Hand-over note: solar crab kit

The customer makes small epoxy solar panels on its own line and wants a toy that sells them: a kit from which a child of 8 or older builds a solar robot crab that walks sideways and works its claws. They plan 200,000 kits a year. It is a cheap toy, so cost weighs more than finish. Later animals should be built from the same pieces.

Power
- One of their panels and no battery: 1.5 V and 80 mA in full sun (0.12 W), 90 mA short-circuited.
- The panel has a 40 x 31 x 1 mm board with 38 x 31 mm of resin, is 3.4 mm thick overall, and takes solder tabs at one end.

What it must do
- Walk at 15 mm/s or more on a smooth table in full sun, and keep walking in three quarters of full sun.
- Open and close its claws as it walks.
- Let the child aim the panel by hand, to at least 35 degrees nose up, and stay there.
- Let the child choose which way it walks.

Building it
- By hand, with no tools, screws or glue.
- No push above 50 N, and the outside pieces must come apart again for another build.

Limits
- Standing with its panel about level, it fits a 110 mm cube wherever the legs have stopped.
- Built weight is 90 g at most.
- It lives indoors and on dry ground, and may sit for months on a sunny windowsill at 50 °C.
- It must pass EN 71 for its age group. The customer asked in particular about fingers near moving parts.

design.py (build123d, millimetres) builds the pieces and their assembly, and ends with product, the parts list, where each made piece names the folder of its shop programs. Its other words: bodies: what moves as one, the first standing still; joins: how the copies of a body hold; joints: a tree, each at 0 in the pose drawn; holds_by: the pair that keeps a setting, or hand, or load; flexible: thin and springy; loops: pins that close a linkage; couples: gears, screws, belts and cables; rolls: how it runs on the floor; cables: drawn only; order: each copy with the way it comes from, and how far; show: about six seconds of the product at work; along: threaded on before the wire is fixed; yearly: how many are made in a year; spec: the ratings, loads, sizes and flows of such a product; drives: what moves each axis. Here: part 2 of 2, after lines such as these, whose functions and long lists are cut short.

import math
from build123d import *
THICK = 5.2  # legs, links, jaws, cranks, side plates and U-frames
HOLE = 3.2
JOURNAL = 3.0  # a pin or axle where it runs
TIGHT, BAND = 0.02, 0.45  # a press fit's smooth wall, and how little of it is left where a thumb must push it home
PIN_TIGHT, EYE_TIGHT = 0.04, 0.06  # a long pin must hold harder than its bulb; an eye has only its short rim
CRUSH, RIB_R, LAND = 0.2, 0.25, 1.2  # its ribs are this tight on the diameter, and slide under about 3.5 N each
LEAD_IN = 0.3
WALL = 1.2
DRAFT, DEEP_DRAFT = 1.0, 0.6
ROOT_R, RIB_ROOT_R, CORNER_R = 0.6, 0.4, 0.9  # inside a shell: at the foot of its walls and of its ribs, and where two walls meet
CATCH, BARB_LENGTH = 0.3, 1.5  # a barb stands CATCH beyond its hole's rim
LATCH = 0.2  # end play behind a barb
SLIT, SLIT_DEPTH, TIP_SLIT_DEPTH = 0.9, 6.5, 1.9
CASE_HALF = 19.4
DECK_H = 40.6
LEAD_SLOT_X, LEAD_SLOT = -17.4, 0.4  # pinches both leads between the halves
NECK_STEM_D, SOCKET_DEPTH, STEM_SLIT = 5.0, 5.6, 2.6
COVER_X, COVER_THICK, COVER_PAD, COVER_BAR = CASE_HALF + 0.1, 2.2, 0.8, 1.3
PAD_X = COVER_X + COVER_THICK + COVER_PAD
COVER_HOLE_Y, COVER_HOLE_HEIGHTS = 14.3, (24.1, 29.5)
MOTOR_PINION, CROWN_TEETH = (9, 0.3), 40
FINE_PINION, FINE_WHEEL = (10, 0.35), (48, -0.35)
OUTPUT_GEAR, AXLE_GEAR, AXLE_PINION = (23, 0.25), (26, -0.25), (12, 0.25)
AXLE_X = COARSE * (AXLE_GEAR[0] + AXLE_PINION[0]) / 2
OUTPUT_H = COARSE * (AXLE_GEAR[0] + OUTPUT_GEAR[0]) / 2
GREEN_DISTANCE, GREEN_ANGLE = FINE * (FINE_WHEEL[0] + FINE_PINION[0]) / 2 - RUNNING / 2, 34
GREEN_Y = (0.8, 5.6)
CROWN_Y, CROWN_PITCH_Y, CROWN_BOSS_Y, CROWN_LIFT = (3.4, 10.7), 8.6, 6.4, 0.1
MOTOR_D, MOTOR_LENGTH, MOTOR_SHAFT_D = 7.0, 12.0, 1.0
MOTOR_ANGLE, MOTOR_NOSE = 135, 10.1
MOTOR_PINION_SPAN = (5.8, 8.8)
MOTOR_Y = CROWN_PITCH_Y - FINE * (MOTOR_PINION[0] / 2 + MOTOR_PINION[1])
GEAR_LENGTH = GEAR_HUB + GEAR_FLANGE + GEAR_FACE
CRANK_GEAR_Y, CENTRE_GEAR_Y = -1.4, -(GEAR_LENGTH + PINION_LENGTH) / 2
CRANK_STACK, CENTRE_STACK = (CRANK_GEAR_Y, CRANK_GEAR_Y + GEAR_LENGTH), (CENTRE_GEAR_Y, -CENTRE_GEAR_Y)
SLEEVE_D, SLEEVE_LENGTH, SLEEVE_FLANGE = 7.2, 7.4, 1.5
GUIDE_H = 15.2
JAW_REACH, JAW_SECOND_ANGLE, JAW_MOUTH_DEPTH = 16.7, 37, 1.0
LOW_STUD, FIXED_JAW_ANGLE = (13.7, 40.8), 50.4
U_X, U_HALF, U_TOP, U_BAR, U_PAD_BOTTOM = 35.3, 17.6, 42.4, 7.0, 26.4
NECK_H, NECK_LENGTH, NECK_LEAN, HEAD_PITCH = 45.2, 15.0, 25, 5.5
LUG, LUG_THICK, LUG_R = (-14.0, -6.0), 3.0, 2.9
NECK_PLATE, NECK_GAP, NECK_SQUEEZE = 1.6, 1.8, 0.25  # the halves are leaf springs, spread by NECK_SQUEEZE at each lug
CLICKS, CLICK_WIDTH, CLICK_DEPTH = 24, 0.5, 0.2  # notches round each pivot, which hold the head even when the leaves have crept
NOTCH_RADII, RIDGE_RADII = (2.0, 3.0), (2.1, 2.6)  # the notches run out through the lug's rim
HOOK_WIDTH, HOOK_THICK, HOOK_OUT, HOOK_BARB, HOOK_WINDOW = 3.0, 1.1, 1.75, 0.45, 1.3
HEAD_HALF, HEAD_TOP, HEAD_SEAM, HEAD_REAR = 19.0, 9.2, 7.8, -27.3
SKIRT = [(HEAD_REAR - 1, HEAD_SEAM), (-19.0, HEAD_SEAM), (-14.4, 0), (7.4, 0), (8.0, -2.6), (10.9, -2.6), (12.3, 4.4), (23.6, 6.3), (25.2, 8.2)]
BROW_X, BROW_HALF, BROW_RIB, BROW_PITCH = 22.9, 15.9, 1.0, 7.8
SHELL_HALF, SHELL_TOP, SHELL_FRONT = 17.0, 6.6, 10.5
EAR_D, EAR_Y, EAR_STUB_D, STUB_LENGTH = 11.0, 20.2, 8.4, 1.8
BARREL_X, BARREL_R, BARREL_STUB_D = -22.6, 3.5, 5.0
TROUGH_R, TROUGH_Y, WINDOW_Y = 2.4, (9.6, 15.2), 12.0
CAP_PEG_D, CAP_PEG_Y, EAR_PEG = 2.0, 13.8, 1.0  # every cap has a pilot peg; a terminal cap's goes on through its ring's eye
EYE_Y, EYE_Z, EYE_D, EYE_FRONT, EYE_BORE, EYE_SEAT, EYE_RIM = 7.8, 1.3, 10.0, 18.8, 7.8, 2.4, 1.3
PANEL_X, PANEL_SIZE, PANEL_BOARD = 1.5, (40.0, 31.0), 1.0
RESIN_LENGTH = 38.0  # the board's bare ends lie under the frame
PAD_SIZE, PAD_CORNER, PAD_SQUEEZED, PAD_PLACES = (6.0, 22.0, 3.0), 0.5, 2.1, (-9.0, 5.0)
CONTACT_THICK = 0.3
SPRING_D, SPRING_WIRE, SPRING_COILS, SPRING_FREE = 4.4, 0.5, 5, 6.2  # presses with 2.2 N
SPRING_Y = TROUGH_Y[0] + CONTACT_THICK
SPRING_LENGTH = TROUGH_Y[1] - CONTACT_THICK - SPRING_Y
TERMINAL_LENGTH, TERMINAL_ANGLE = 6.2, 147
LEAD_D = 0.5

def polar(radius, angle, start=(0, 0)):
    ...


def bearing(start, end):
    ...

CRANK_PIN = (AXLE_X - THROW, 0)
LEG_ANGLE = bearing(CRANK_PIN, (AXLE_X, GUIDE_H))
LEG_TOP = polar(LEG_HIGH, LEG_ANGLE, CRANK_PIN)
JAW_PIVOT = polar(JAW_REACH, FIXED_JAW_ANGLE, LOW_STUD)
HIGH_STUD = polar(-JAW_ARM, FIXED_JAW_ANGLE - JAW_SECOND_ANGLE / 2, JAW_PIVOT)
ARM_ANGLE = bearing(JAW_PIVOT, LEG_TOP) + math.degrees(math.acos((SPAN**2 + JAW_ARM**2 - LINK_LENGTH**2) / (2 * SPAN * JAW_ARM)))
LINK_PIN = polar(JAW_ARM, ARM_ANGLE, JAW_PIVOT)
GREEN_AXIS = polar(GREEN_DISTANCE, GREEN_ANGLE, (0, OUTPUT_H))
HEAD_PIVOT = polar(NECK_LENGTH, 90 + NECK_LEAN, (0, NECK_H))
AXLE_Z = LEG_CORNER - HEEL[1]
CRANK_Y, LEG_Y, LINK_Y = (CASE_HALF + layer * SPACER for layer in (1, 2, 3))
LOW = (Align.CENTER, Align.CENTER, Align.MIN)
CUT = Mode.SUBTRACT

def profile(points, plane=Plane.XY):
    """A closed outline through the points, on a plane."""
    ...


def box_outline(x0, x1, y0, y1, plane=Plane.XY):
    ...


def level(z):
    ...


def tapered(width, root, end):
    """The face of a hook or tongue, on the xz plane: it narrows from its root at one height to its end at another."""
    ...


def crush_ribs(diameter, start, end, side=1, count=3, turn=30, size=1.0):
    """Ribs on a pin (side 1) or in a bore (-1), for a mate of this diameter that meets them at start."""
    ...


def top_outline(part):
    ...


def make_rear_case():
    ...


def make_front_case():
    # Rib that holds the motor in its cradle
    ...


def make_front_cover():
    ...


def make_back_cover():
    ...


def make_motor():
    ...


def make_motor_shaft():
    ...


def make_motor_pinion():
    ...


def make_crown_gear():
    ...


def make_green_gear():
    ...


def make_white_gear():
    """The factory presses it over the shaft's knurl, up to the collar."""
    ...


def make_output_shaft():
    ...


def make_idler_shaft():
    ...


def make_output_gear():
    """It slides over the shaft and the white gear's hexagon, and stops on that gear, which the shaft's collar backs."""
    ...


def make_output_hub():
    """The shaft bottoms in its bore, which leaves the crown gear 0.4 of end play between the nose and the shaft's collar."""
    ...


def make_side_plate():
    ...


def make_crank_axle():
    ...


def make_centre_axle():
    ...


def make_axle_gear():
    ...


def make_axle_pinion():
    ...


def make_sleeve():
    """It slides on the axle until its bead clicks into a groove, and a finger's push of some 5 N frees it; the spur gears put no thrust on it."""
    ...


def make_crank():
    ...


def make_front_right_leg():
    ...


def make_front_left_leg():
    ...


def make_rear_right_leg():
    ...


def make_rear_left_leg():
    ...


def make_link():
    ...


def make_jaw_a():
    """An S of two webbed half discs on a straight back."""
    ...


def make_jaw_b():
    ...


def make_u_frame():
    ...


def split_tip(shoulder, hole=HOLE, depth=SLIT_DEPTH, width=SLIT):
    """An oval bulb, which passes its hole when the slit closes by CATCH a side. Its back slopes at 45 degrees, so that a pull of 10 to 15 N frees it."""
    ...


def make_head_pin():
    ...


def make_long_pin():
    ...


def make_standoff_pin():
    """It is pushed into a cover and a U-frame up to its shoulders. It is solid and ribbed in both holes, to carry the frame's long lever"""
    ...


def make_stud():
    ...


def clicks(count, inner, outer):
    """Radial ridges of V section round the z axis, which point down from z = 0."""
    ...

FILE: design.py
def lug(centre, root, spread, lean):
    """A flat eye on its pivot, which widens toward its root. One of the notches in its +y face lies along the neck, which leans back by lean."""
    way = math.copysign(1, centre[1] - root)
    with BuildPart() as eye:
        with BuildSketch(Plane.XZ):
            with Locations(centre):
                Circle(LUG_R)
            add(profile([(centre[0] - LUG_R, centre[1]), (centre[0] + LUG_R, centre[1]), (centre[0] + spread, root), (centre[0] - spread, root)]))
            with Locations(centre):
                Circle(HOLE / 2, mode=CUT)
        extrude(amount=LUG_THICK, both=True)
        extrude(box_outline(centre[0] - 8, centre[0] + 8, -LUG_THICK / 2 - 0.03, LUG_THICK / 2 + 0.03, level(root)), way * 10, taper=DEEP_DRAFT, mode=Mode.INTERSECT)
        add(Plane((centre[0], LUG_THICK / 2, centre[1]), x_dir=(polar(1, 90 + lean)[0], 0, polar(1, 90 + lean)[1]), z_dir=(0, 1, 0)).location * clicks(CLICKS, *NOTCH_RADII), mode=CUT)
    return eye.part


def make_neck_mount():
    """Its slit stem rubs in the deck's socket, and a bulb under the socket keeps it in until it is pulled."""
    stem, neck = NECK_STEM_D / 2, -SOCKET_DEPTH - 0.05
    land = stem + 0.045
    with BuildPart() as mount:
        extrude(box_outline(-6, 6, 0, WALL, Plane.XZ), 6, both=True, taper=DRAFT)
        Cylinder(5.0, 2 * WALL, mode=Mode.INTERSECT)
        revolve(profile([(0, neck), (land, neck), (land, neck + 1.8), (stem - 0.05, neck + 2.4), (stem - 0.05, WALL / 2), (0, WALL / 2)], Plane.XZ), Axis.Z)
        split_tip(neck, NECK_STEM_D, BARB_LENGTH - neck - 0.1, STEM_SLIT)
        add(lug((0, NECK_H - DECK_H), WALL - 0.2, 3.6, NECK_LEAN))
    return mount.part


HOOK_REACH = 2 * NECK_GAP + NECK_PLATE


def neck_half(pins):
    """Its inner face lies on z = 0, and its pivots on x."""
    ends = [(-NECK_LENGTH / 2, 0), (NECK_LENGTH / 2, 0)]
    pad = (LUG_THICK - NECK_SQUEEZE) / 2 - NECK_GAP
    with BuildPart() as half:
        with BuildSketch():
            SlotCenterToCenter(NECK_LENGTH, 6.0)
            add(profile([(-6, 2.9), (-2, 5), (2, 5), (6, 2.9), (6, -2.9), (2, -5), (-2, -5), (-6, -2.9)]))
        extrude(amount=NECK_PLATE)
        # Friction pads
        with BuildSketch():
            with Locations(*ends):
                Circle(LUG_R - 0.2)
        extrude(amount=pad)
        if pins:
            with BuildSketch():
                with Locations(*ends):
                    Circle(JOURNAL / 2)
            extrude(amount=-HOOK_REACH, taper=DEEP_DRAFT)
            chamfer(half.edges().group_by(Axis.Z)[0], 0.3)
            # Two tapered hooks draw the other half against the lugs; each has a window over its barb
            hook = [(-HOOK_THICK, 0), (0, 0), (0, -HOOK_REACH), (HOOK_BARB, -HOOK_REACH), (HOOK_BARB, -HOOK_REACH - 0.4), (-0.3, -HOOK_REACH - 1.4), (0.1 - HOOK_THICK, -HOOK_REACH - 1.4)]
            with BuildPart():
                for side in (-1, 1):
                    extrude(profile([(side * (HOOK_OUT + y), z) for y, z in hook], Plane.YZ), HOOK_WIDTH, both=True)
                extrude(tapered(HOOK_WIDTH, 0, -2 * HOOK_REACH), 2 * HOOK_OUT, both=True, mode=Mode.INTERSECT)
            for side in (-1, 1):
                extrude(box_outline(-HOOK_WIDTH / 2, HOOK_WIDTH / 2, side * HOOK_OUT, side * (HOOK_OUT + HOOK_WINDOW)), NECK_PLATE, mode=CUT)
        else:
            with Locations(*[(*end, NECK_PLATE) for end in ends]):
                Hole(HOLE / 2)
            # Four ridges on each pad click into the lugs' notches
            with Locations(*[(*end, pad) for end in ends]):
                add(clicks(4, *RIDGE_RADII))
            extrude(box_outline(-HOOK_WIDTH / 2 - 0.15, HOOK_WIDTH / 2 + 0.15, -HOOK_OUT - 0.05, HOOK_OUT + 0.05), NECK_PLATE, mode=CUT)
    return half.part


def make_pinned_neck_half():
    return neck_half(pins=True)


def make_holed_neck_half():
    return neck_half(pins=False)


# Head. Frame and shell each carry half of four stubs, and the ears and terminal caps clamp them together.
def half_round(x, z, radius, reach, way, lead=0.0):
    """Half a roll across the head, above (way 1) or below (-1) its axis, with drafted ends, which are chamfered by lead."""
    side = [(radius, reach - lead), (radius - lead - 1, reach + 1)] if lead else [(radius, reach + 1)]
    outline = [(0, -reach - 1), *[(r, -y) for r, y in reversed(side)], *side, (0, reach + 1)]
    with BuildPart() as roll:
        extrude(box_outline(x - radius - 1, x + radius + 1, -reach, reach, level(z)), way * (radius + 1), taper=DRAFT)
        revolve(profile([(x + r, y) for r, y in outline], level(z)), Axis((x, 0, z), (0, 1, 0)), mode=Mode.INTERSECT)
    return roll.part


def peg_ways():
    """The bores through the four stubs, for the pegs of their caps."""
    with BuildPart() as bores:
        for side in (-1, 1):
            for x, z, inner, root in ((BARREL_X, HEAD_SEAM, TROUGH_Y[1] - 0.1, HEAD_HALF), (0, 0, EAR_Y, EAR_Y)):
                with Locations(across(x, z, side * inner)):
                    Cylinder(CAP_PEG_D / 2 + 0.1, root + STUB_LENGTH + 0.3 - inner, align=LOW)
    return bores.part


def across(x, z, y):
    return Plane((x, y, z), x_dir=(1, 0, 0), z_dir=(0, math.copysign(1, y), 0))


def head_plan(inset, rear, front, bulge):
    with BuildSketch() as plan:
        with BuildLine():
            for side in (-1, 1):
                flank = Line((rear, side * (HEAD_HALF - inset)), (3, side * (HEAD_HALF - inset)))
                TangentArc(flank @ 1, (front, side * (17.4 - inset)), tangent=(1, 0))
            Line((rear, inset - HEAD_HALF), (rear, HEAD_HALF - inset))
            if bulge:
                ThreePointArc((front, inset - 17.4), (front + bulge, 0), (front, 17.4 - inset))
            else:
                Line((front, inset - 17.4), (front, 17.4 - inset))
        make_face()
    return plan.sketch


def make_head_frame():
    low = -3.0
    with BuildPart() as frame:
        extrude(level(low) * head_plan(0, HEAD_REAR, 24.3, 0.8), HEAD_TOP - low, dir=(0, 0, 1), taper=DEEP_DRAFT)
        fillet(top_outline(frame), 0.3)
        extrude(profile(SKIRT + [(SKIRT[-1][0], 12), (SKIRT[0][0], 12)], Plane.XZ), HEAD_HALF + 1, both=True, mode=Mode.INTERSECT)
        add(half_round(0, 0, EAR_D / 2, EAR_Y, 1))
        add(half_round(0, 0, EAR_STUB_D / 2, EAR_Y + STUB_LENGTH, 1, LEAD_IN))
        extrude(level(low) * head_plan(1.15, HEAD_REAR - 2, BROW_X - 1.1, 0), HEAD_SEAM - low, dir=(0, 0, 1), taper=DEEP_DRAFT, mode=CUT)
        add(half_round(0, 0, 3.0, EAR_Y + 0.7, 1), mode=CUT)
        # Window for the panel, and the ribbed brow
        with BuildSketch(level(HEAD_SEAM)):
            with Locations((PANEL_X, 0)):
                Rectangle(RESIN_LENGTH + 0.4, PANEL_SIZE[1] + 0.4)
        extrude(amount=2, mode=CUT)
        for step in range(-2, 3):
            near, far = (min(max(step * BROW_PITCH + end * (BROW_PITCH - BROW_RIB) / 2, -BROW_HALF), BROW_HALF) for end in (-1, 1))
            extrude(box_outline(BROW_X, BROW_X + 4, near, far, level(5)), SKIRT[-1][1] - 5, mode=CUT)
        # Barrels for the contact springs, each with a groove behind its nose
        for side in (-1, 1):
            start = 7.2
            neck, end = HEAD_HALF - start, HEAD_HALF - start + STUB_LENGTH
            outline = [(0, 0), (BARREL_R - 1.2, 0), (BARREL_R - 0.3, 0.6), (BARREL_R, 1.2), (BARREL_R, 1.9), (BARREL_R - 0.35, 2.2), (BARREL_R, 2.5), (BARREL_R, neck - 0.1),
                       (BARREL_STUB_D / 2, neck), (BARREL_STUB_D / 2, end - LEAD_IN), (BARREL_STUB_D / 2 - LEAD_IN, end), (0, end)]
            revolve(profile([(BARREL_X + side * radius, side * (start + y)) for radius, y in outline], level(HEAD_SEAM)), Axis((BARREL_X, 0, HEAD_SEAM), (0, -side, 0)), 180)
            with Locations(across(BARREL_X, HEAD_SEAM, side * TROUGH_Y[0])):
                Cylinder(TROUGH_R, TROUGH_Y[1] - TROUGH_Y[0], align=LOW, mode=CUT)
            extrude(box_outline(BARREL_X - 3.6, BARREL_X + TROUGH_R, side * WINDOW_Y, side * TROUGH_Y[1], level(HEAD_SEAM)), BARREL_R + 1, taper=-DRAFT, mode=CUT)
            # A funnel leads the ring in behind the spring's end
            funnel = [(TROUGH_Y[1] - 0.1, 1.0), (TROUGH_Y[1] + 0.9, BARREL_R + 0.2), (TROUGH_Y[1] - 0.1, BARREL_R + 0.2)]
            extrude(profile([(side * y, HEAD_SEAM + z) for y, z in funnel], Plane.YZ.offset(BARREL_X)), TROUGH_R, both=True, mode=CUT)
        add(peg_ways(), mode=CUT)
    return frame.part


SHELL_STEP = BARREL_X + BARREL_R - 0.1
SHELL_RIM = [(BARREL_X - BARREL_R - 0.2, HEAD_SEAM), (SHELL_STEP, HEAD_SEAM), (SHELL_STEP + 0.1, SHELL_TOP), (-6.2, SHELL_TOP), (-5.7, 0), (5.7, 0), (6.2, SHELL_TOP), (SHELL_FRONT, SHELL_TOP)]
SHELL_KEEL = [(-24.6, 3.6), (-17.8, -2.4), (-9.5, -3.1), (SHELL_FRONT, -3.8)]


def make_head_shell():
    inside, rib_top = SHELL_HALF - WALL, HEAD_SEAM - PANEL_BOARD - PAD_SQUEEZED
    with BuildPart() as room:
        with BuildSketch(Plane.XZ) as section:
            add(profile([(SHELL_RIM[0][0] - 1, 11)] + SHELL_RIM[:1] + SHELL_KEEL + [(SHELL_FRONT + 5, SHELL_KEEL[-1][1]), (SHELL_FRONT + 5, 11)]))
            Circle(EAR_D / 2)
            offset(amount=-WALL, kind=Kind.INTERSECTION)
            fillet(section.vertices().filter_by_position(Axis.Y, -EAR_D, SHELL_TOP), CORNER_R)
        extrude(amount=SHELL_HALF, both=True)
        plan = [(SHELL_FRONT - WALL, inside), (SHELL_STEP - 0.2, inside), (SHELL_STEP - 0.2, TROUGH_Y[0] - WALL), (HEAD_REAR, TROUGH_Y[0] - WALL)]
        with BuildSketch(level(HEAD_SEAM + 1)) as walls:
            add(profile(plan + [(x, -y) for x, y in reversed(plan)]))
            fillet(walls.vertices(), CORNER_R)
        extrude(amount=-15, taper=DEEP_DRAFT, mode=Mode.INTERSECT)
        fillet(room.edges(Select.NEW).filter_by_position(Axis.Z, -EAR_D, HEAD_SEAM), ROOT_R)
        # Three ribs under the foam pads
        with BuildSketch(level(-5)):
            with Locations(*[(0, y) for y in (-EYE_Y + 1.2, 0, EYE_Y - 1.2)]):
                SlotOverall(26.0, WALL)
        extrude(amount=rib_top + 5, taper=DEEP_DRAFT, mode=CUT)
        fillet(room.edges(Select.NEW).filter_by_position(Axis.Z, -EAR_D, rib_top - 0.1), RIB_ROOT_R)
    with BuildPart() as shell:
        extrude(profile(SHELL_RIM + SHELL_KEEL[::-1], Plane.XZ), SHELL_HALF + 1, both=True)
        extrude(box_outline(HEAD_REAR - 1, SHELL_FRONT + 1, -SHELL_HALF, SHELL_HALF, level(HEAD_SEAM)), -14, taper=DEEP_DRAFT, mode=Mode.INTERSECT)
        add(half_round(0, 0, EAR_D / 2, EAR_Y, -1))
        add(half_round(0, 0, EAR_STUB_D / 2, EAR_Y + STUB_LENGTH, -1, LEAD_IN))
        add(half_round(BARREL_X, HEAD_SEAM, BARREL_R - 0.1, HEAD_HALF, -1))
        add(half_round(BARREL_X, HEAD_SEAM, BARREL_STUB_D / 2, HEAD_HALF + STUB_LENGTH, -1, LEAD_IN))
        add(lug(LUG, -2.0, 3.6, NECK_LEAN - HEAD_PITCH))
        # Flat pad for the gate, under the frame's eave
        extrude(box_outline(SHELL_RIM[0][0], SHELL_RIM[0][0] + WALL, -1.3, 1.3, level(HEAD_SEAM)), -1.0, taper=DRAFT)
        add(room.part, mode=CUT)
        add(half_round(0, 0, 3.0, EAR_Y + 0.7, -1), mode=CUT)
        for side in (-1, 1):
            # Cradle for a spring, with a slot for the panel's tab
            with Locations(across(BARREL_X, HEAD_SEAM, side * TROUGH_Y[0])):
                Cylinder(TROUGH_R, TROUGH_Y[1] - TROUGH_Y[0], align=LOW, mode=CUT)
            extrude(box_outline(BARREL_X, SHELL_STEP + 1, side * TROUGH_Y[0], side * (TROUGH_Y[0] + 1.2), level(SHELL_TOP)), 2, mode=CUT)
            # A ramp in its end wall squeezes the free spring as the panel goes down
            ramp = [(TROUGH_Y[1] - 0.1, -1.6), (SPRING_Y + SPRING_FREE + LEAD_IN, 0), (TROUGH_Y[1] - 0.1, 0)]
            extrude(profile([(side * y, HEAD_SEAM + z) for y, z in ramp], Plane.YZ.offset(BARREL_X)), SPRING_D / 2 - 0.3, both=True, mode=CUT)
        add(peg_ways(), mode=CUT)
        # Brow plate and eye tubes
        extrude(box_outline(-15.7, 15.7, SHELL_TOP - 1.2, SHELL_TOP, Plane.YZ.offset(SHELL_FRONT)), 10.5, taper=DEEP_DRAFT)
        fillet(shell.edges().filter_by(Axis.Y).sort_by_distance((SHELL_FRONT, 0, SHELL_TOP - 1.2))[0], ROOT_R)
        length = EYE_FRONT - SHELL_FRONT
        for side in (-1, 1):
            base = Plane((SHELL_FRONT, side * EYE_Y, EYE_Z), x_dir=(0, 1, 0), z_dir=(1, 0, 0))
            tube = [(3.3, 0), (EYE_D / 2 + 0.05, 0), (EYE_D / 2 - 0.05, length - 0.3), (EYE_D / 2 - 0.3, length), (EYE_BORE / 2 + 0.2, length),
                    (EYE_BORE / 2, length - 0.3), (EYE_BORE / 2, length - EYE_SEAT), (3.4, length - EYE_SEAT)]
            revolve(base * profile(tube, Plane.XZ), Axis(base.origin, base.z_dir))
    return shell.part


def make_eye():
    radius = (EYE_BORE + EYE_TIGHT) / 2
    with BuildPart() as eye:
        with BuildSketch(Plane.XZ):
            with BuildLine():
                Polyline((0, EYE_SEAT - 0.1), (0, 0), (radius - 0.3, 0), (radius, 0.3), (radius, EYE_RIM))
                TangentArc((0, EYE_SEAT - 0.1), (radius, EYE_RIM), tangent=(1, 0))
            make_face()
        revolve(axis=Axis.Z)
        add(crush_ribs(EYE_BORE, 0.3, EYE_RIM, count=4, turn=45))
    return eye.part


def stub_socket(stub, reach):
    """A cap's bore: chamfered, with two ribs on each half of the stub, and a pointed peg that stands reach beyond its rim and leads it on."""
    bore, depth, peg = (stub - TIGHT) / 2, STUB_LENGTH + 0.1, CAP_PEG_D / 2
    revolve(profile([(0, 0), (bore + LEAD_IN, 0), (bore, LEAD_IN), (bore, depth), (0, depth)], Plane.XZ), Axis.Z, mode=CUT)
    add(crush_ribs(stub, depth - LAND, depth, -1, 4, 45))
    revolve(profile([(0, -reach), (peg - 0.5, -reach), (peg - 0.07, 0.8 - reach), (peg, depth), (0, depth)], Plane.XZ), Axis.Z)


def make_ear():
    height = STUB_LENGTH + 1.6
    with BuildPart() as ear:
        with BuildSketch():
            Circle(EAR_D / 2)
        extrude(amount=height, taper=DRAFT)
        fillet(top_outline(ear), 0.9)
        stub_socket(EAR_STUB_D, EAR_PEG)
        with Locations((0, 0, height)):
            Hole(4.1, 0.3)
    return ear.part


def terminal_cap(slots):
    height = STUB_LENGTH + 1.6
    with BuildPart() as cap:
        with BuildSketch():
            Circle(BARREL_R + 0.2)
        extrude(amount=height, taper=DRAFT)
        fillet(top_outline(cap), 0.9)
        stub_socket(BARREL_STUB_D, HEAD_HALF - CAP_PEG_Y)
        with BuildSketch(level(height)):
            for turn in slots:
                Rectangle(5.0, SLIT, rotation=turn)
        extrude(amount=-0.5, mode=CUT)
    return cap.part


def make_minus_cap():
    return terminal_cap([45])


def make_plus_cap():
    return terminal_cap([0, 90])


def make_solar_panel():
    """Three cells in resin on a board, with a round solder tab under each spring; drawn at its place in the head."""
    length, width = RESIN_LENGTH, PANEL_SIZE[1]
    board, top = HEAD_SEAM - PANEL_BOARD, HEAD_TOP + 1.0
    with BuildPart() as panel:
        with Locations((PANEL_X, 0, board)):
            Box(*PANEL_SIZE, PANEL_BOARD, align=LOW)
            Box(length, width, top - board, align=LOW)
        fillet(top_outline(panel), 0.7)
        with BuildSketch(level(top)):
            with Locations((PANEL_X, 0)):
                Rectangle(length - 2.6, width - 2.6)
                with GridLocations(0, 9.6, 1, 3):
                    Rectangle(length - 3.8, 8.4, mode=CUT)
        extrude(amount=-0.15, mode=CUT)
        for side in (-1, 1):
            extrude(box_outline(BARREL_X, PANEL_X - length / 2, side * TROUGH_Y[0], side * SPRING_Y, level(board)), PANEL_BOARD)
            with Locations(across(BARREL_X, HEAD_SEAM, side * TROUGH_Y[0])):
                Cylinder(SPRING_D / 2, CONTACT_THICK, align=LOW)
    return panel.part


def make_foam_pad():
    with BuildPart() as pad:
        with BuildSketch():
            RectangleRounded(*PAD_SIZE[:2], PAD_CORNER)
        extrude(amount=PAD_SIZE[2])
    return pad.part


def make_contact_spring():
    with BuildPart() as spring:
        Cylinder(SPRING_D / 2, SPRING_LENGTH, align=LOW)
        Hole(SPRING_D / 2 - SPRING_WIRE)
    return spring.part


def make_ring_terminal():
    with BuildPart() as terminal:
        with BuildSketch():
            Circle(TROUGH_R - 0.1)
            Rectangle(TERMINAL_LENGTH, 1.2, align=(Align.MIN, Align.CENTER))
            Circle(1.3, mode=CUT)
        extrude(amount=CONTACT_THICK / 2, both=True)
        with Locations(Plane.YZ.offset(TERMINAL_LENGTH)):
            Cylinder(0.7, 2.2, align=(Align.CENTER, Align.CENTER, Align.MAX))
            Hole(LEAD_D / 2, 1.8)
    return terminal.part


# Places
def point(x, h, y=0.0):
    return [x, y, AXLE_Z + h]


def front(spot, y, turn=0.0):
    """Lying on the claws' side, at a distance y from the middle, face outward."""
    return Pos(*point(*spot, -y)) * Rot(90, 0, 0) * Rot(0, 0, turn)


def rear(spot, y, turn=0.0):
    return Rot(0, 0, 180) * front((-spot[0], spot[1]), y, turn)


def on_axle(spot, y=0.0, turn=0.0):
    """With z along +y; turn is counted as seen from the claws' side."""
    return Pos(*point(*spot, y)) * Rot(-90, 0, 0) * Rot(0, 0, -turn)


def sided(side, spot):
    return (side * spot[0], spot[1])


def mirrored(side, angle):
    return angle if side > 0 else 180 - angle


def at_end(side, y, h, x):
    """Facing out of the right (1) or left (-1) end."""
    return Rot(0, 0, 90 - 90 * side) * Pos(x, y, AXLE_Z + h) * Location(Plane.YZ)


def meshing(turn, teeth, toward, other_teeth):
    """How far a gear is turned so that its teeth fall between those of its mate, which sees it in the direction toward."""
    return toward + 180 + 180 / other_teeth - (turn - toward) * teeth / other_teeth


CENTRE_TURN = meshing(0, AXLE_GEAR[0], 180, AXLE_PINION[0])
OUTPUT_TURN = meshing(CENTRE_TURN, AXLE_GEAR[0], 90, OUTPUT_GEAR[0])
GREEN_TURN = meshing(OUTPUT_TURN, FINE_WHEEL[0], GREEN_ANGLE, FINE_PINION[0])
CROWN_TURN = meshing(GREEN_TURN, FINE_WHEEL[0], GREEN_ANGLE + 180, FINE_PINION[0])
MOTOR_TURN = 180 / MOTOR_PINION[0] + (CROWN_TURN - MOTOR_ANGLE) * CROWN_TEETH / MOTOR_PINION[0]
OUTPUT = (0, OUTPUT_H)
MOTOR_WAY = [polar(1, MOTOR_ANGLE)[0], 0, polar(1, MOTOR_ANGLE)[1]]
HEAD = Pos(*point(*HEAD_PIVOT)) * Rot(0, -HEAD_PITCH, 0) * Pos(-LUG[0], 0, -LUG[1])
NECK_MIDDLE = polar(NECK_LENGTH / 2, 90 + NECK_LEAN, (0, NECK_H))
SIDES = (1, -1)
HEAD_SEAT = THICK + LATCH


def on_motor(radius):
    return Location(Plane(point(*polar(radius, MOTOR_ANGLE, OUTPUT), MOTOR_Y), x_dir=(0, 1, 0), z_dir=MOTOR_WAY))


def sleeves(x, low, high):
    return [on_axle((x, 0), low - SLEEVE_LENGTH, CENTRE_TURN * (x == 0)), on_axle((x, 0), high + SLEEVE_LENGTH, CENTRE_TURN * (x == 0)) * Rot(180, 0, 0)]


def terminal_place(side):
    return HEAD * Pos(BARREL_X, side * (TROUGH_Y[1] - CONTACT_THICK / 2), HEAD_SEAM) * Rot(90, 0, 0) * Rot(0, 0, TERMINAL_ANGLE)


def on_head(x, z, y):
    return HEAD * Location(across(x, z, y))


if __name__ == "__main__":
    side_plate, crank_axle, axle_gear, sleeve, crank = make_side_plate(), make_crank_axle(), make_axle_gear(), make_sleeve(), make_crank()
    link, jaw_a, jaw_b, u_frame = make_link(), make_jaw_a(), make_jaw_b(), make_u_frame()
    head_pin, long_pin, standoff_pin, stud = make_head_pin(), make_long_pin(), make_standoff_pin(), make_stud()
    eye, ear, foam_pad, contact_spring, ring_terminal = make_eye(), make_ear(), make_foam_pad(), make_contact_spring(), make_ring_terminal()
    moving_jaw_angle = ARM_ANGLE - JAW_SECOND_ANGLE / 2
    assembly = Compound(children=[
        front((0, 0), -CASE_HALF) * make_rear_case(),  # Rear case-1
        front((0, 0), CASE_HALF) * make_front_case(),  # Front case-1
        at_end(1, 0, 0, COVER_X) * make_front_cover(),  # Front cover-1
        at_end(-1, 0, 0, COVER_X) * make_back_cover(),  # Back cover-1
        on_motor(MOTOR_NOSE) * make_motor(),  # Motor-1
        on_motor(MOTOR_NOSE) * make_motor_shaft(),  # Motor shaft-1
        on_motor(MOTOR_PINION_SPAN[0]) * Rot(0, 0, MOTOR_TURN) * make_motor_pinion(),  # Motor pinion-1
        on_axle(OUTPUT, 0, CROWN_TURN) * make_crown_gear(),  # Crown gear-1
        on_axle(GREEN_AXIS, 0, GREEN_TURN) * make_green_gear(),  # Green gear-1
        on_axle(GREEN_AXIS) * make_idler_shaft(),  # Idler shaft-1
        on_axle(OUTPUT, 0, OUTPUT_TURN) * make_white_gear(),  # White gear-1
        on_axle(OUTPUT) * make_output_shaft(),  # Output shaft-1
        on_axle(OUTPUT, 0, OUTPUT_TURN) * make_output_gear(),  # Output gear-1
        on_axle(OUTPUT) * make_output_hub(),  # Output hub-1
        *[face((0, 0), CASE_HALF) * side_plate for face in (front, rear)],  # Side plate
        *[on_axle((side * AXLE_X, 0)) * crank_axle for side in SIDES],  # Crank axle
        on_axle((0, 0), 0, CENTRE_TURN) * make_centre_axle(),  # Centre axle-1
        *[on_axle((side * AXLE_X, 0), CRANK_GEAR_Y) * axle_gear for side in SIDES],  # Axle gear
        on_axle((0, 0), CENTRE_GEAR_Y, CENTRE_TURN) * axle_gear,  # Axle gear-3
        on_axle((0, 0), CENTRE_GEAR_Y + GEAR_LENGTH, CENTRE_TURN) * make_axle_pinion(),  # Axle pinion-1
        *[place * sleeve for side in SIDES for place in sleeves(side * AXLE_X, *CRANK_STACK)],  # Sleeve
        *[place * sleeve for place in sleeves(0, *CENTRE_STACK)],  # Sleeve
        *[face((side * AXLE_X, 0), CRANK_Y) * crank for face in (front, rear) for side in SIDES],  # Crank
        front(CRANK_PIN, LEG_Y, LEG_ANGLE - 90) * make_front_right_leg(),  # Front right leg-1
        front(sided(-1, CRANK_PIN), LEG_Y, 90 - LEG_ANGLE) * make_front_left_leg(),  # Front left leg-1
        rear(CRANK_PIN, LEG_Y, 90 - LEG_ANGLE) * make_rear_right_leg(),  # Rear right leg-1
        rear(sided(-1, CRANK_PIN), LEG_Y, LEG_ANGLE - 90) * make_rear_left_leg(),  # Rear left leg-1
        *[front(sided(side, LEG_TOP), LINK_Y, mirrored(side, bearing(LEG_TOP, LINK_PIN))) * link for side in SIDES],  # Link
        front(JAW_PIVOT, CASE_HALF, FIXED_JAW_ANGLE) * jaw_b,  # Jaw B-1
        front(sided(-1, JAW_PIVOT), CASE_HALF, -FIXED_JAW_ANGLE) * jaw_a,  # Jaw A-1
        front(JAW_PIVOT, CRANK_Y, moving_jaw_angle) * jaw_a,  # Jaw A-2
        front(sided(-1, JAW_PIVOT), CRANK_Y, -moving_jaw_angle) * jaw_b,  # Jaw B-2
        *[front(sided(side, spot), CASE_HALF + THICK, 15 * side) * Rot(0, 0, 90) * stud for side in SIDES for spot in (LOW_STUD, HIGH_STUD)],  # Stud
        *[face(sided(side, CRANK_PIN), LEG_Y + HEAD_SEAT, 90) * head_pin for face in (front, rear) for side in SIDES],  # Head pin
        *[front(sided(side, LEG_TOP), LINK_Y + HEAD_SEAT, 90) * head_pin for side in SIDES],  # Head pin
        *[front(sided(side, JAW_PIVOT), CRANK_Y + HEAD_SEAT, 90) * head_pin for side in SIDES],  # Head pin
        *[face((side * AXLE_X, GUIDE_H), CASE_HALF + THICK) * long_pin for face in (front, rear) for side in SIDES],  # Long pin
        *[front(sided(side, LINK_PIN), CRANK_Y + THICK, -50 * side) * long_pin for side in SIDES],  # Long pin
        *[at_end(side, y, COVER_HOLE_HEIGHTS[1], PAD_X) * Rot(0, 0, 90) * standoff_pin for side in SIDES for y in (-COVER_HOLE_Y, COVER_HOLE_Y)],  # Standoff pin
        *[at_end(side, 0, 0, U_X) * u_frame for side in SIDES],  # U frame
        Pos(*point(0, DECK_H)) * make_neck_mount(),  # Neck mount-1
        front(NECK_MIDDLE, NECK_GAP, 90 + NECK_LEAN) * make_pinned_neck_half(),  # Pinned neck half-1
        rear(NECK_MIDDLE, NECK_GAP, 90 - NECK_LEAN) * make_holed_neck_half(),  # Holed neck half-1
        HEAD * make_head_shell(),  # Head shell-1
        HEAD * make_head_frame(),  # Head frame-1
        HEAD * make_solar_panel(),  # Solar panel-1
        *[HEAD * Pos(x, 0, HEAD_SEAM - PANEL_BOARD - PAD_SIZE[2]) * foam_pad for x in PAD_PLACES],  # Foam pad
        *[on_head(BARREL_X, HEAD_SEAM, side * SPRING_Y) * contact_spring for side in SIDES],  # Contact spring
        *[terminal_place(side) * ring_terminal for side in SIDES],  # Ring terminal
        *[on_head(0, 0, side * EAR_Y) * ear for side in SIDES],  # Ear
        on_head(BARREL_X, HEAD_SEAM, HEAD_HALF) * make_plus_cap(),  # Plus cap-1
        on_head(BARREL_X, HEAD_SEAM, -HEAD_HALF) * make_minus_cap(),  # Minus cap-1
        *[HEAD * Pos(EYE_FRONT - EYE_SEAT, side * EYE_Y, EYE_Z) * Rot(0, 90, 0) * eye for side in SIDES],  # Eye
    ])


def made(material, finish, *names):
    return {name: {"folder": name.lower().replace(" ", "_"), "material": material, "finish": finish} for name in names}


def copies(name, *numbers):
    return [f"{name}-{number}" for number in numbers]


def hinge(name, on, moves, spot, y, **more):
    return {"name": name, "type": "hinge", "on": on, "moves": moves, "at": point(*spot, y), "axis": CLAW_SIDE, **more}


def geared(follows, drive, wheel, driver, wheel_teeth, driver_teeth):
    return {"follows": follows, "drive": drive, "ratio": -driver_teeth / wheel_teeth, "between": [wheel, driver]}


def put(names, way, travel):
    return {"put": names, "from": list(way), "travel": travel}


def axle_group(name, axle_copy, wheels, sleeve_numbers):
    near, far = copies("Sleeve", *sleeve_numbers)
    return {"group": name, "steps": [{"put": [axle_copy]}, put([near], CLAW_SIDE, 26), *[put([wheel], FAR_SIDE, 36) for wheel in wheels], put([far], FAR_SIDE, 26)]}


def lead(side, finish, way):
    """From the motor's tail up through the deck, in a free loop to a ring terminal."""
    barrel = terminal_place(side) * Pos(TERMINAL_LENGTH - 0.5, 0, 0)
    tail = point(*polar(MOTOR_NOSE + MOTOR_LENGTH, MOTOR_ANGLE, OUTPUT), MOTOR_Y - 0.4 + 0.6 * side)
    stops = [["frame", point(x, h, y), direction] for (x, y, h), direction in way]
    return {"d": LEAD_D, "finish": finish, "through": [["frame", tail, MOTOR_WAY], *stops, ["head", list(barrel.position), list(-barrel.x_axis.direction)]]}


GREY, BLUE, BLACK = "#85868a plastic", "#4d9fe0 plastic", "#18181a plastic"

CLAW_SIDE, FAR_SIDE, UP = [0, -1, 0], [0, 1, 0], [0, 0, 1]
HEAD_UP, HEAD_AHEAD = list(HEAD.z_axis.direction), list(HEAD.x_axis.direction)
MOTOR_UNIT = "coreless DC motor 7 x 12, 1.5 V 0.1 W, with leads"
HANDS = (("right", 1), ("left", -1))
LEGS = [(f"{row} {hand} leg", hand, side, y) for row, y in (("front", -LEG_Y - THICK / 2), ("rear", LEG_Y + THICK / 2)) for hand, side in HANDS]
RATIO = CROWN_TEETH / MOTOR_PINION[0] * (FINE_WHEEL[0] / FINE_PINION[0]) ** 2 * AXLE_GEAR[0] / OUTPUT_GEAR[0] * AXLE_GEAR[0] / AXLE_PINION[0]
STRIDE = 37  # in one crank turn
MOTOR_RPM, MOTOR_TORQUE, MOTOR_STALL, EFFICIENCY = 8000, 0.00004, 0.000046, 0.55  # N m on the panel's working 80 mA, and stalled on its short-circuit 90 mA

product = {
    "name": "Solar crab walker",
    "yearly": 200000,
    "pieces": {
        **made("ABS", GREY, "Rear case", "Front case", "Side plate", "Axle gear", "Front right leg", "Front left leg", "Rear right leg", "Rear left leg", "Link", "Jaw A", "Jaw B",
               "U frame", "Head frame", "Ear", "Plus cap", "Minus cap"),
        **{name: {**piece, "flexible": True} for name, piece in made("acetal (POM)", GREY, "Pinned neck half", "Holed neck half").items()},
        **made("acetal (POM)", BLUE, "Crank axle", "Centre axle", "Sleeve", "Stud", "Head pin", "Long pin", "Standoff pin"),
        **made("ABS", BLACK, "Axle pinion", "Crank", "Neck mount", "Head shell"),
        **made("acetal (POM)", BLACK, "Output gear", "Output hub"),
        **made("ABS", "#6f86e8 plastic", "Eye"),
        **made("ABS", "clear #f07a08 plastic", "Front cover", "Back cover"),  # the clear grade, MABS
        **made("acetal (POM)", "white plastic", "Motor pinion", "White gear"),
        **made("acetal (POM)", "#e0441e plastic", "Crown gear"),
        **made("acetal (POM)", "#8cc63a plastic", "Green gear"),
        **made("stainless steel 304", "stainless steel", "Output shaft", "Idler shaft"),
        **made("stainless steel 304", "tin", "Contact spring"),
        **made("foam", "white foam", "Foam pad"),
        "Motor": {"bought": MOTOR_UNIT, "material": "steel", "finish": "nickel", "grams": 2.2},
        "Motor shaft": {"bought": MOTOR_UNIT, "material": "steel", "finish": "steel", "grams": 0.05},
        "Solar panel": {"bought": "epoxy solar panel, board 40 x 31, resin 38 x 31, 3 cells, 1.5 V 80 mA, with solder tabs", "material": "epoxy", "finish": "#141c3c plastic", "grams": 5},
        "Ring terminal": {"bought": "crimp ring terminal M2.5, tinned brass", "material": "brass", "finish": "tin", "grams": 0.06},
    },
    "bodies": {
        "frame": ["Rear case-1"],
        "rotor": ["Motor shaft-1", "Motor pinion-1"],
        "crown": ["Crown gear-1"],
        "green gear": ["Green gear-1"],
        "output": ["Output shaft-1", "White gear-1", "Output gear-1", "Output hub-1"],
        "centre axle": ["Centre axle-1", "Axle gear-3", "Axle pinion-1", *copies("Sleeve", 5, 6)],
        "right axle": ["Crank axle-1", "Axle gear-1", *copies("Sleeve", 1, 2), *copies("Crank", 1, 3), *copies("Head pin", 1, 3)],
        "left axle": ["Crank axle-2", "Axle gear-2", *copies("Sleeve", 3, 4), *copies("Crank", 2, 4), *copies("Head pin", 2, 4)],
        "front right leg": ["Front right leg-1", "Head pin-5"],
        "front left leg": ["Front left leg-1", "Head pin-6"],
        "rear right leg": ["Rear right leg-1"],
        "rear left leg": ["Rear left leg-1"],
        "right link": ["Link-1"],
        "left link": ["Link-2"],
        "right jaw": ["Jaw A-2", "Long pin-5"],
        "left jaw": ["Jaw B-2", "Long pin-6"],
        "neck mount": ["Neck mount-1"],
        "neck": ["Pinned neck half-1", "Holed neck half-1"],
        "head": ["Head shell-1", "Head frame-1", "Solar panel-1", "Plus cap-1", "Minus cap-1",
                 *[copy for name in ("Foam pad", "Contact spring", "Ring terminal", "Ear", "Eye") for copy in copies(name, 1, 2)]],
    },
    "joins": [
        ["Front case-1", "Rear case-1", "press"],
        ["Motor-1", "Rear case-1", "press"],
        *[[lid, half, "press"] for lid in ("Front cover-1", "Back cover-1") for half in ("Front case-1", "Rear case-1")],
        ["Motor pinion-1", "Motor shaft-1", "press"],
        *[[wheel, "Output shaft-1", "press"] for wheel in ("White gear-1", "Output gear-1", "Output hub-1")],
        *[[f"Sleeve-{number}", bar, "snap"] for bar, numbers in (("Crank axle-1", (1, 2)), ("Crank axle-2", (3, 4)), ("Centre axle-1", (5, 6))) for number in numbers],
        *[[f"Crank-{number}", f"Crank axle-{2 - number % 2}", "press"] for number in (1, 2, 3, 4)],
        *[[f"Head pin-{number}", host, "snap"] for number, host in enumerate([*copies("Crank", 1, 2, 3, 4), "Front right leg-1", "Front left leg-1", "Jaw B-1", "Jaw A-1"], 1)],
        *[[f"Stud-{number}", host, "press"] for number in (1, 2, 3, 4) for host in ("Front case-1", "Jaw B-1" if number < 3 else "Jaw A-1")],
        *[[f"Long pin-{number}", host, "press"] for number, host in enumerate(2 * ["Front case-1"] + 2 * ["Rear case-1"] + ["Jaw A-2", "Jaw B-2"], 1)],
        *[[f"Long pin-{number}", f"Side plate-{(number + 1) // 2}", "press"] for number in (1, 2, 3, 4)],
        *[[f"Standoff pin-{number}", "Front cover-1" if number < 3 else "Back cover-1", "press"] for number in (1, 2, 3, 4)],
        *[[f"U frame-{(number + 1) // 2}", f"Standoff pin-{number}", "press"] for number in (1, 2, 3, 4)],
        ["Holed neck half-1", "Pinned neck half-1", "snap"],
        # The long pins' barbs also catch in the legs' slots and the links' eyes, and the neck mount's bulb under its socket;
        # those pieces move on each other, so they stand under joints only
        *[[cap, half, "press"] for cap in ("Ear-1", "Ear-2", "Plus cap-1", "Minus cap-1") for half in ("Head frame-1", "Head shell-1")],
        *[[f"{name}-{number}", host, how] for number in (1, 2)
          for name, host, how in (("Eye", "Head shell-1", "press"), ("Foam pad", "Solar panel-1", "glue"), ("Contact spring", "Solar panel-1", "solder"))],
    ],
    "joints": [
        *[hinge(f"{hand} crank", "frame", f"{hand} axle", (side * AXLE_X, 0), 0) for hand, side in HANDS],
        hinge("centre axle", "frame", "centre axle", (0, 0), 0),
        hinge("output", "frame", "output", OUTPUT, 0),
        hinge("green gear", "frame", "green gear", GREEN_AXIS, sum(GREEN_Y) / 2),
        hinge("crown", "frame", "crown", OUTPUT, sum(CROWN_Y) / 2),
        {"name": "motor", "type": "hinge", "on": "frame", "moves": "rotor", "at": list(on_motor(MOTOR_NOSE).position), "axis": MOTOR_WAY},
        *[hinge(name, f"{hand} axle", name, sided(side, CRANK_PIN), y) for name, hand, side, y in LEGS],
        *[hinge(f"{hand} link", f"front {hand} leg", f"{hand} link", sided(side, LEG_TOP), -LINK_Y - THICK / 2) for hand, side in HANDS],
        *[hinge(f"{hand} claw", "frame", f"{hand} jaw", sided(side, JAW_PIVOT), -CRANK_Y - THICK / 2) for hand, side in HANDS],
        {"name": "head turn", "type": "hinge", "on": "frame", "moves": "neck mount", "at": point(0, DECK_H), "axis": UP, "range": [-35, 8], "holds_by": ["Neck mount-1", "Rear case-1"]},
        hinge("neck", "neck mount", "neck", (0, NECK_H), 0, range=[-17, 20], holds_by=["Holed neck half-1", "Neck mount-1"]),
        hinge("head tilt", "neck", "head", HEAD_PIVOT, 0, range=[-21, 41], holds_by=["Holed neck half-1", "Head shell-1"]),
    ],
    "loops": [
        *[{"between": [name, "frame"], "type": "slot", "at": point(side * AXLE_X, GUIDE_H, y), "axis": CLAW_SIDE,
           "along": [side * polar(1, LEG_ANGLE)[0], 0, polar(1, LEG_ANGLE)[1]]} for name, _, side, y in LEGS],
        *[{"between": [f"{hand} link", f"{hand} jaw"], "at": point(*sided(side, LINK_PIN), -LINK_Y - THICK / 2), "axis": CLAW_SIDE} for hand, side in HANDS],
    ],
    "couples": [
        geared("centre axle", "right crank", "Axle pinion-1", "Axle gear-1", AXLE_PINION[0], AXLE_GEAR[0]),
        geared("left crank", "centre axle", "Axle gear-2", "Axle pinion-1", AXLE_GEAR[0], AXLE_PINION[0]),
        geared("output", "centre axle", "Output gear-1", "Axle gear-3", OUTPUT_GEAR[0], AXLE_GEAR[0]),
        geared("green gear", "output", "Green gear-1", "White gear-1", FINE_PINION[0], FINE_WHEEL[0]),
        geared("crown", "green gear", "Crown gear-1", "Green gear-1", FINE_PINION[0], FINE_WHEEL[0]),
        geared("motor", "crown", "Motor pinion-1", "Crown gear-1", MOTOR_PINION[0], -CROWN_TEETH),
    ],
    # Lifting the body onto one pair of heels asks up to 3.8 mN m with the pins' friction: 0.7 of what 251 : 1 gives at the rated torque
    "drives": [{"joint": "right crank", "by": ["Motor-1", "Motor shaft-1"], "rated": round(MOTOR_TORQUE * RATIO * EFFICIENCY, 4),
                "peak": round(MOTOR_STALL * RATIO * EFFICIENCY, 4), "speed": round(6 * MOTOR_RPM / RATIO)}],
    # It walks 37 mm a crank turn, 20 mm a second; the heels lift it and rock it 8 degrees onto each U-frame in turn.
    "rolls": {"along": [1, 0, 0], "wheels": []},  # no wheels: only the way that it travels over the floor
    # One rail: the panel's 1.5 V and 80 mA. Plus runs from its tab through spring 1, ring 1 and the red lead to the motor,
    # and back through the black lead, ring 2 and spring 2. There is no driver, switch or sensor: shade stops it.
    "cables": [
        lead(1, "red plastic", [((-18.0, 3.6, 36.6), [0, -1, 0]), ((LEAD_SLOT_X - 0.4, 0, 39.0), UP), ((LEAD_SLOT_X - 0.4, 0, 40.7), UP), ((-24, -1, 45.5), [-1, -0.5, 0.4]),
                                ((-31, -6, 54), [0, 0.2, 1]), ((-31.5, 7, 61.5), [0.1, 1, 0.4]), ((-27.5, 15, 73), [0.2, 0.1, 1])]),
        # The black lead is as long as the red one; its slack for the head lies in a bow over the deck
        lead(-1, "black plastic", [((-17.1, 2.8, 36.6), [0, -1, 0]), ((LEAD_SLOT_X + 0.4, 0, 39.0), UP), ((LEAD_SLOT_X + 0.4, 0, 40.7), UP),
                                   ((-13.5, -0.5, 45.5), [1, -0.3, 0.1]), ((-9, -6, 43), [-0.1, -1, 0]), ((-14.5, -9.5, 46), [-1, 0.4, 0.6]),
                                   ((-17.7, -8, 51), [-0.1, -0.4, 1]), ((-23, -13, 64), [-0.7, -0.4, 1]), ((-27.5, -15, 72), [-0.3, 0, 1])]),
    ],
    "order": [
        {"put": ["Rear case-1"]},
        put(["Output hub-1", "Idler shaft-1"], CLAW_SIDE, 25),
        put(["Crown gear-1"], CLAW_SIDE, 20),
        {"group": "motor", "steps": [{"put": ["Motor-1", "Motor shaft-1"]}, put(["Motor pinion-1"], [-part for part in MOTOR_WAY], 6)]},
        put(["@motor"], CLAW_SIDE, 20),
        put(["Green gear-1"], CLAW_SIDE, 20),
        {"group": "white gear", "steps": [{"put": ["Output shaft-1"]}, put(["White gear-1"], CLAW_SIDE, 15)]},  # supplied pressed, as is the motor's pinion
        put(["@white gear"], CLAW_SIDE, 26),
        put(["Output gear-1"], CLAW_SIDE, 15),
        put(["Front case-1"], CLAW_SIDE, 30),
        put(["Front cover-1"], [1, 0, 0], 8),
        put(["Back cover-1"], [-1, 0, 0], 8),
        axle_group("centre axle", "Centre axle-1", ["Axle gear-3", "Axle pinion-1"], (5, 6)),
        axle_group("right axle", "Crank axle-1", ["Axle gear-1"], (1, 2)),
        axle_group("left axle", "Crank axle-2", ["Axle gear-2"], (3, 4)),
        {"group": "chassis", "steps": [{"put": ["@centre axle"]}, put(["@right axle"], [1, 0, 0], 15), put(["@left axle"], [-1, 0, 0], 15),
                                       put(["Side plate-1"], CLAW_SIDE, 12), put(["Side plate-2"], FAR_SIDE, 12)]},
        put(["@chassis"], [0, 0, -1], 14),
        put(copies("Long pin", 1, 2), CLAW_SIDE, 12),
        put(copies("Long pin", 3, 4), FAR_SIDE, 12),
        put(copies("Crank", 1, 2), CLAW_SIDE, 14),
        put(copies("Crank", 3, 4), FAR_SIDE, 14),
        put(["Front right leg-1", "Front left leg-1"], CLAW_SIDE, 8),
        put(["Rear right leg-1", "Rear left leg-1"], FAR_SIDE, 8),
        put(copies("Head pin", 3, 4), FAR_SIDE, 12),
        put(["Jaw B-1", "Jaw A-1"], CLAW_SIDE, 20),
        put(copies("Stud", 1, 2, 3, 4), CLAW_SIDE, 20),
        put(["Jaw A-2", "Jaw B-2"], CLAW_SIDE, 14),
        put([*copies("Head pin", 1, 2, 7, 8), *copies("Long pin", 5, 6)], CLAW_SIDE, 14),
        put(copies("Link", 1, 2), CLAW_SIDE, 8),
        put(copies("Head pin", 5, 6), CLAW_SIDE, 12),
        put(copies("Standoff pin", 1, 2), [1, 0, 0], 8),
        put(copies("Standoff pin", 3, 4), [-1, 0, 0], 8),
        put(["U frame-1"], [1, 0, 0], 8),
        put(["U frame-2"], [-1, 0, 0], 8),
        {"group": "panel", "steps": [{"put": ["Solar panel-1"]}, put(copies("Foam pad", 1, 2), [-part for part in HEAD_UP], 5),
                                     put(["Contact spring-1"], FAR_SIDE, 8), put(["Contact spring-2"], CLAW_SIDE, 8)]},
        {"group": "head", "steps": [
            {"put": ["Head shell-1"]}, put(["@panel"], HEAD_UP, 10), put(["Head frame-1"], HEAD_UP, 15),
            put(["Ear-1"], FAR_SIDE, 5), put(["Ear-2"], CLAW_SIDE, 5), put(copies("Eye", 1, 2), HEAD_AHEAD, 10),
            put(copies("Ring terminal", 1, 2), HEAD_UP, 8), put(["Plus cap-1"], FAR_SIDE, 9), put(["Minus cap-1"], CLAW_SIDE, 9),
            put(["Pinned neck half-1"], CLAW_SIDE, 7), put(["Neck mount-1"], FAR_SIDE, 7), put(["Holed neck half-1"], FAR_SIDE, 6)]},
        put(["@head"], UP, 10),
    ],
    "show": [
        {"move": {"head turn": -25}, "seconds": 0.7},
        {"move": {"head turn": 0}, "seconds": 0.6},
        {"move": {"neck": -15, "head tilt": 30}, "seconds": 0.8},
        {"move": {"right crank": -720, "roll": 2 * STRIDE}, "seconds": 3.8, "steady": True},
        {"move": {"neck": 0, "head tilt": 0}, "seconds": 0.8},
    ],
    "spec": {"size": [80, 90, 92], "grams": 70, "volts": 1.5, "watts": 0.12},
}
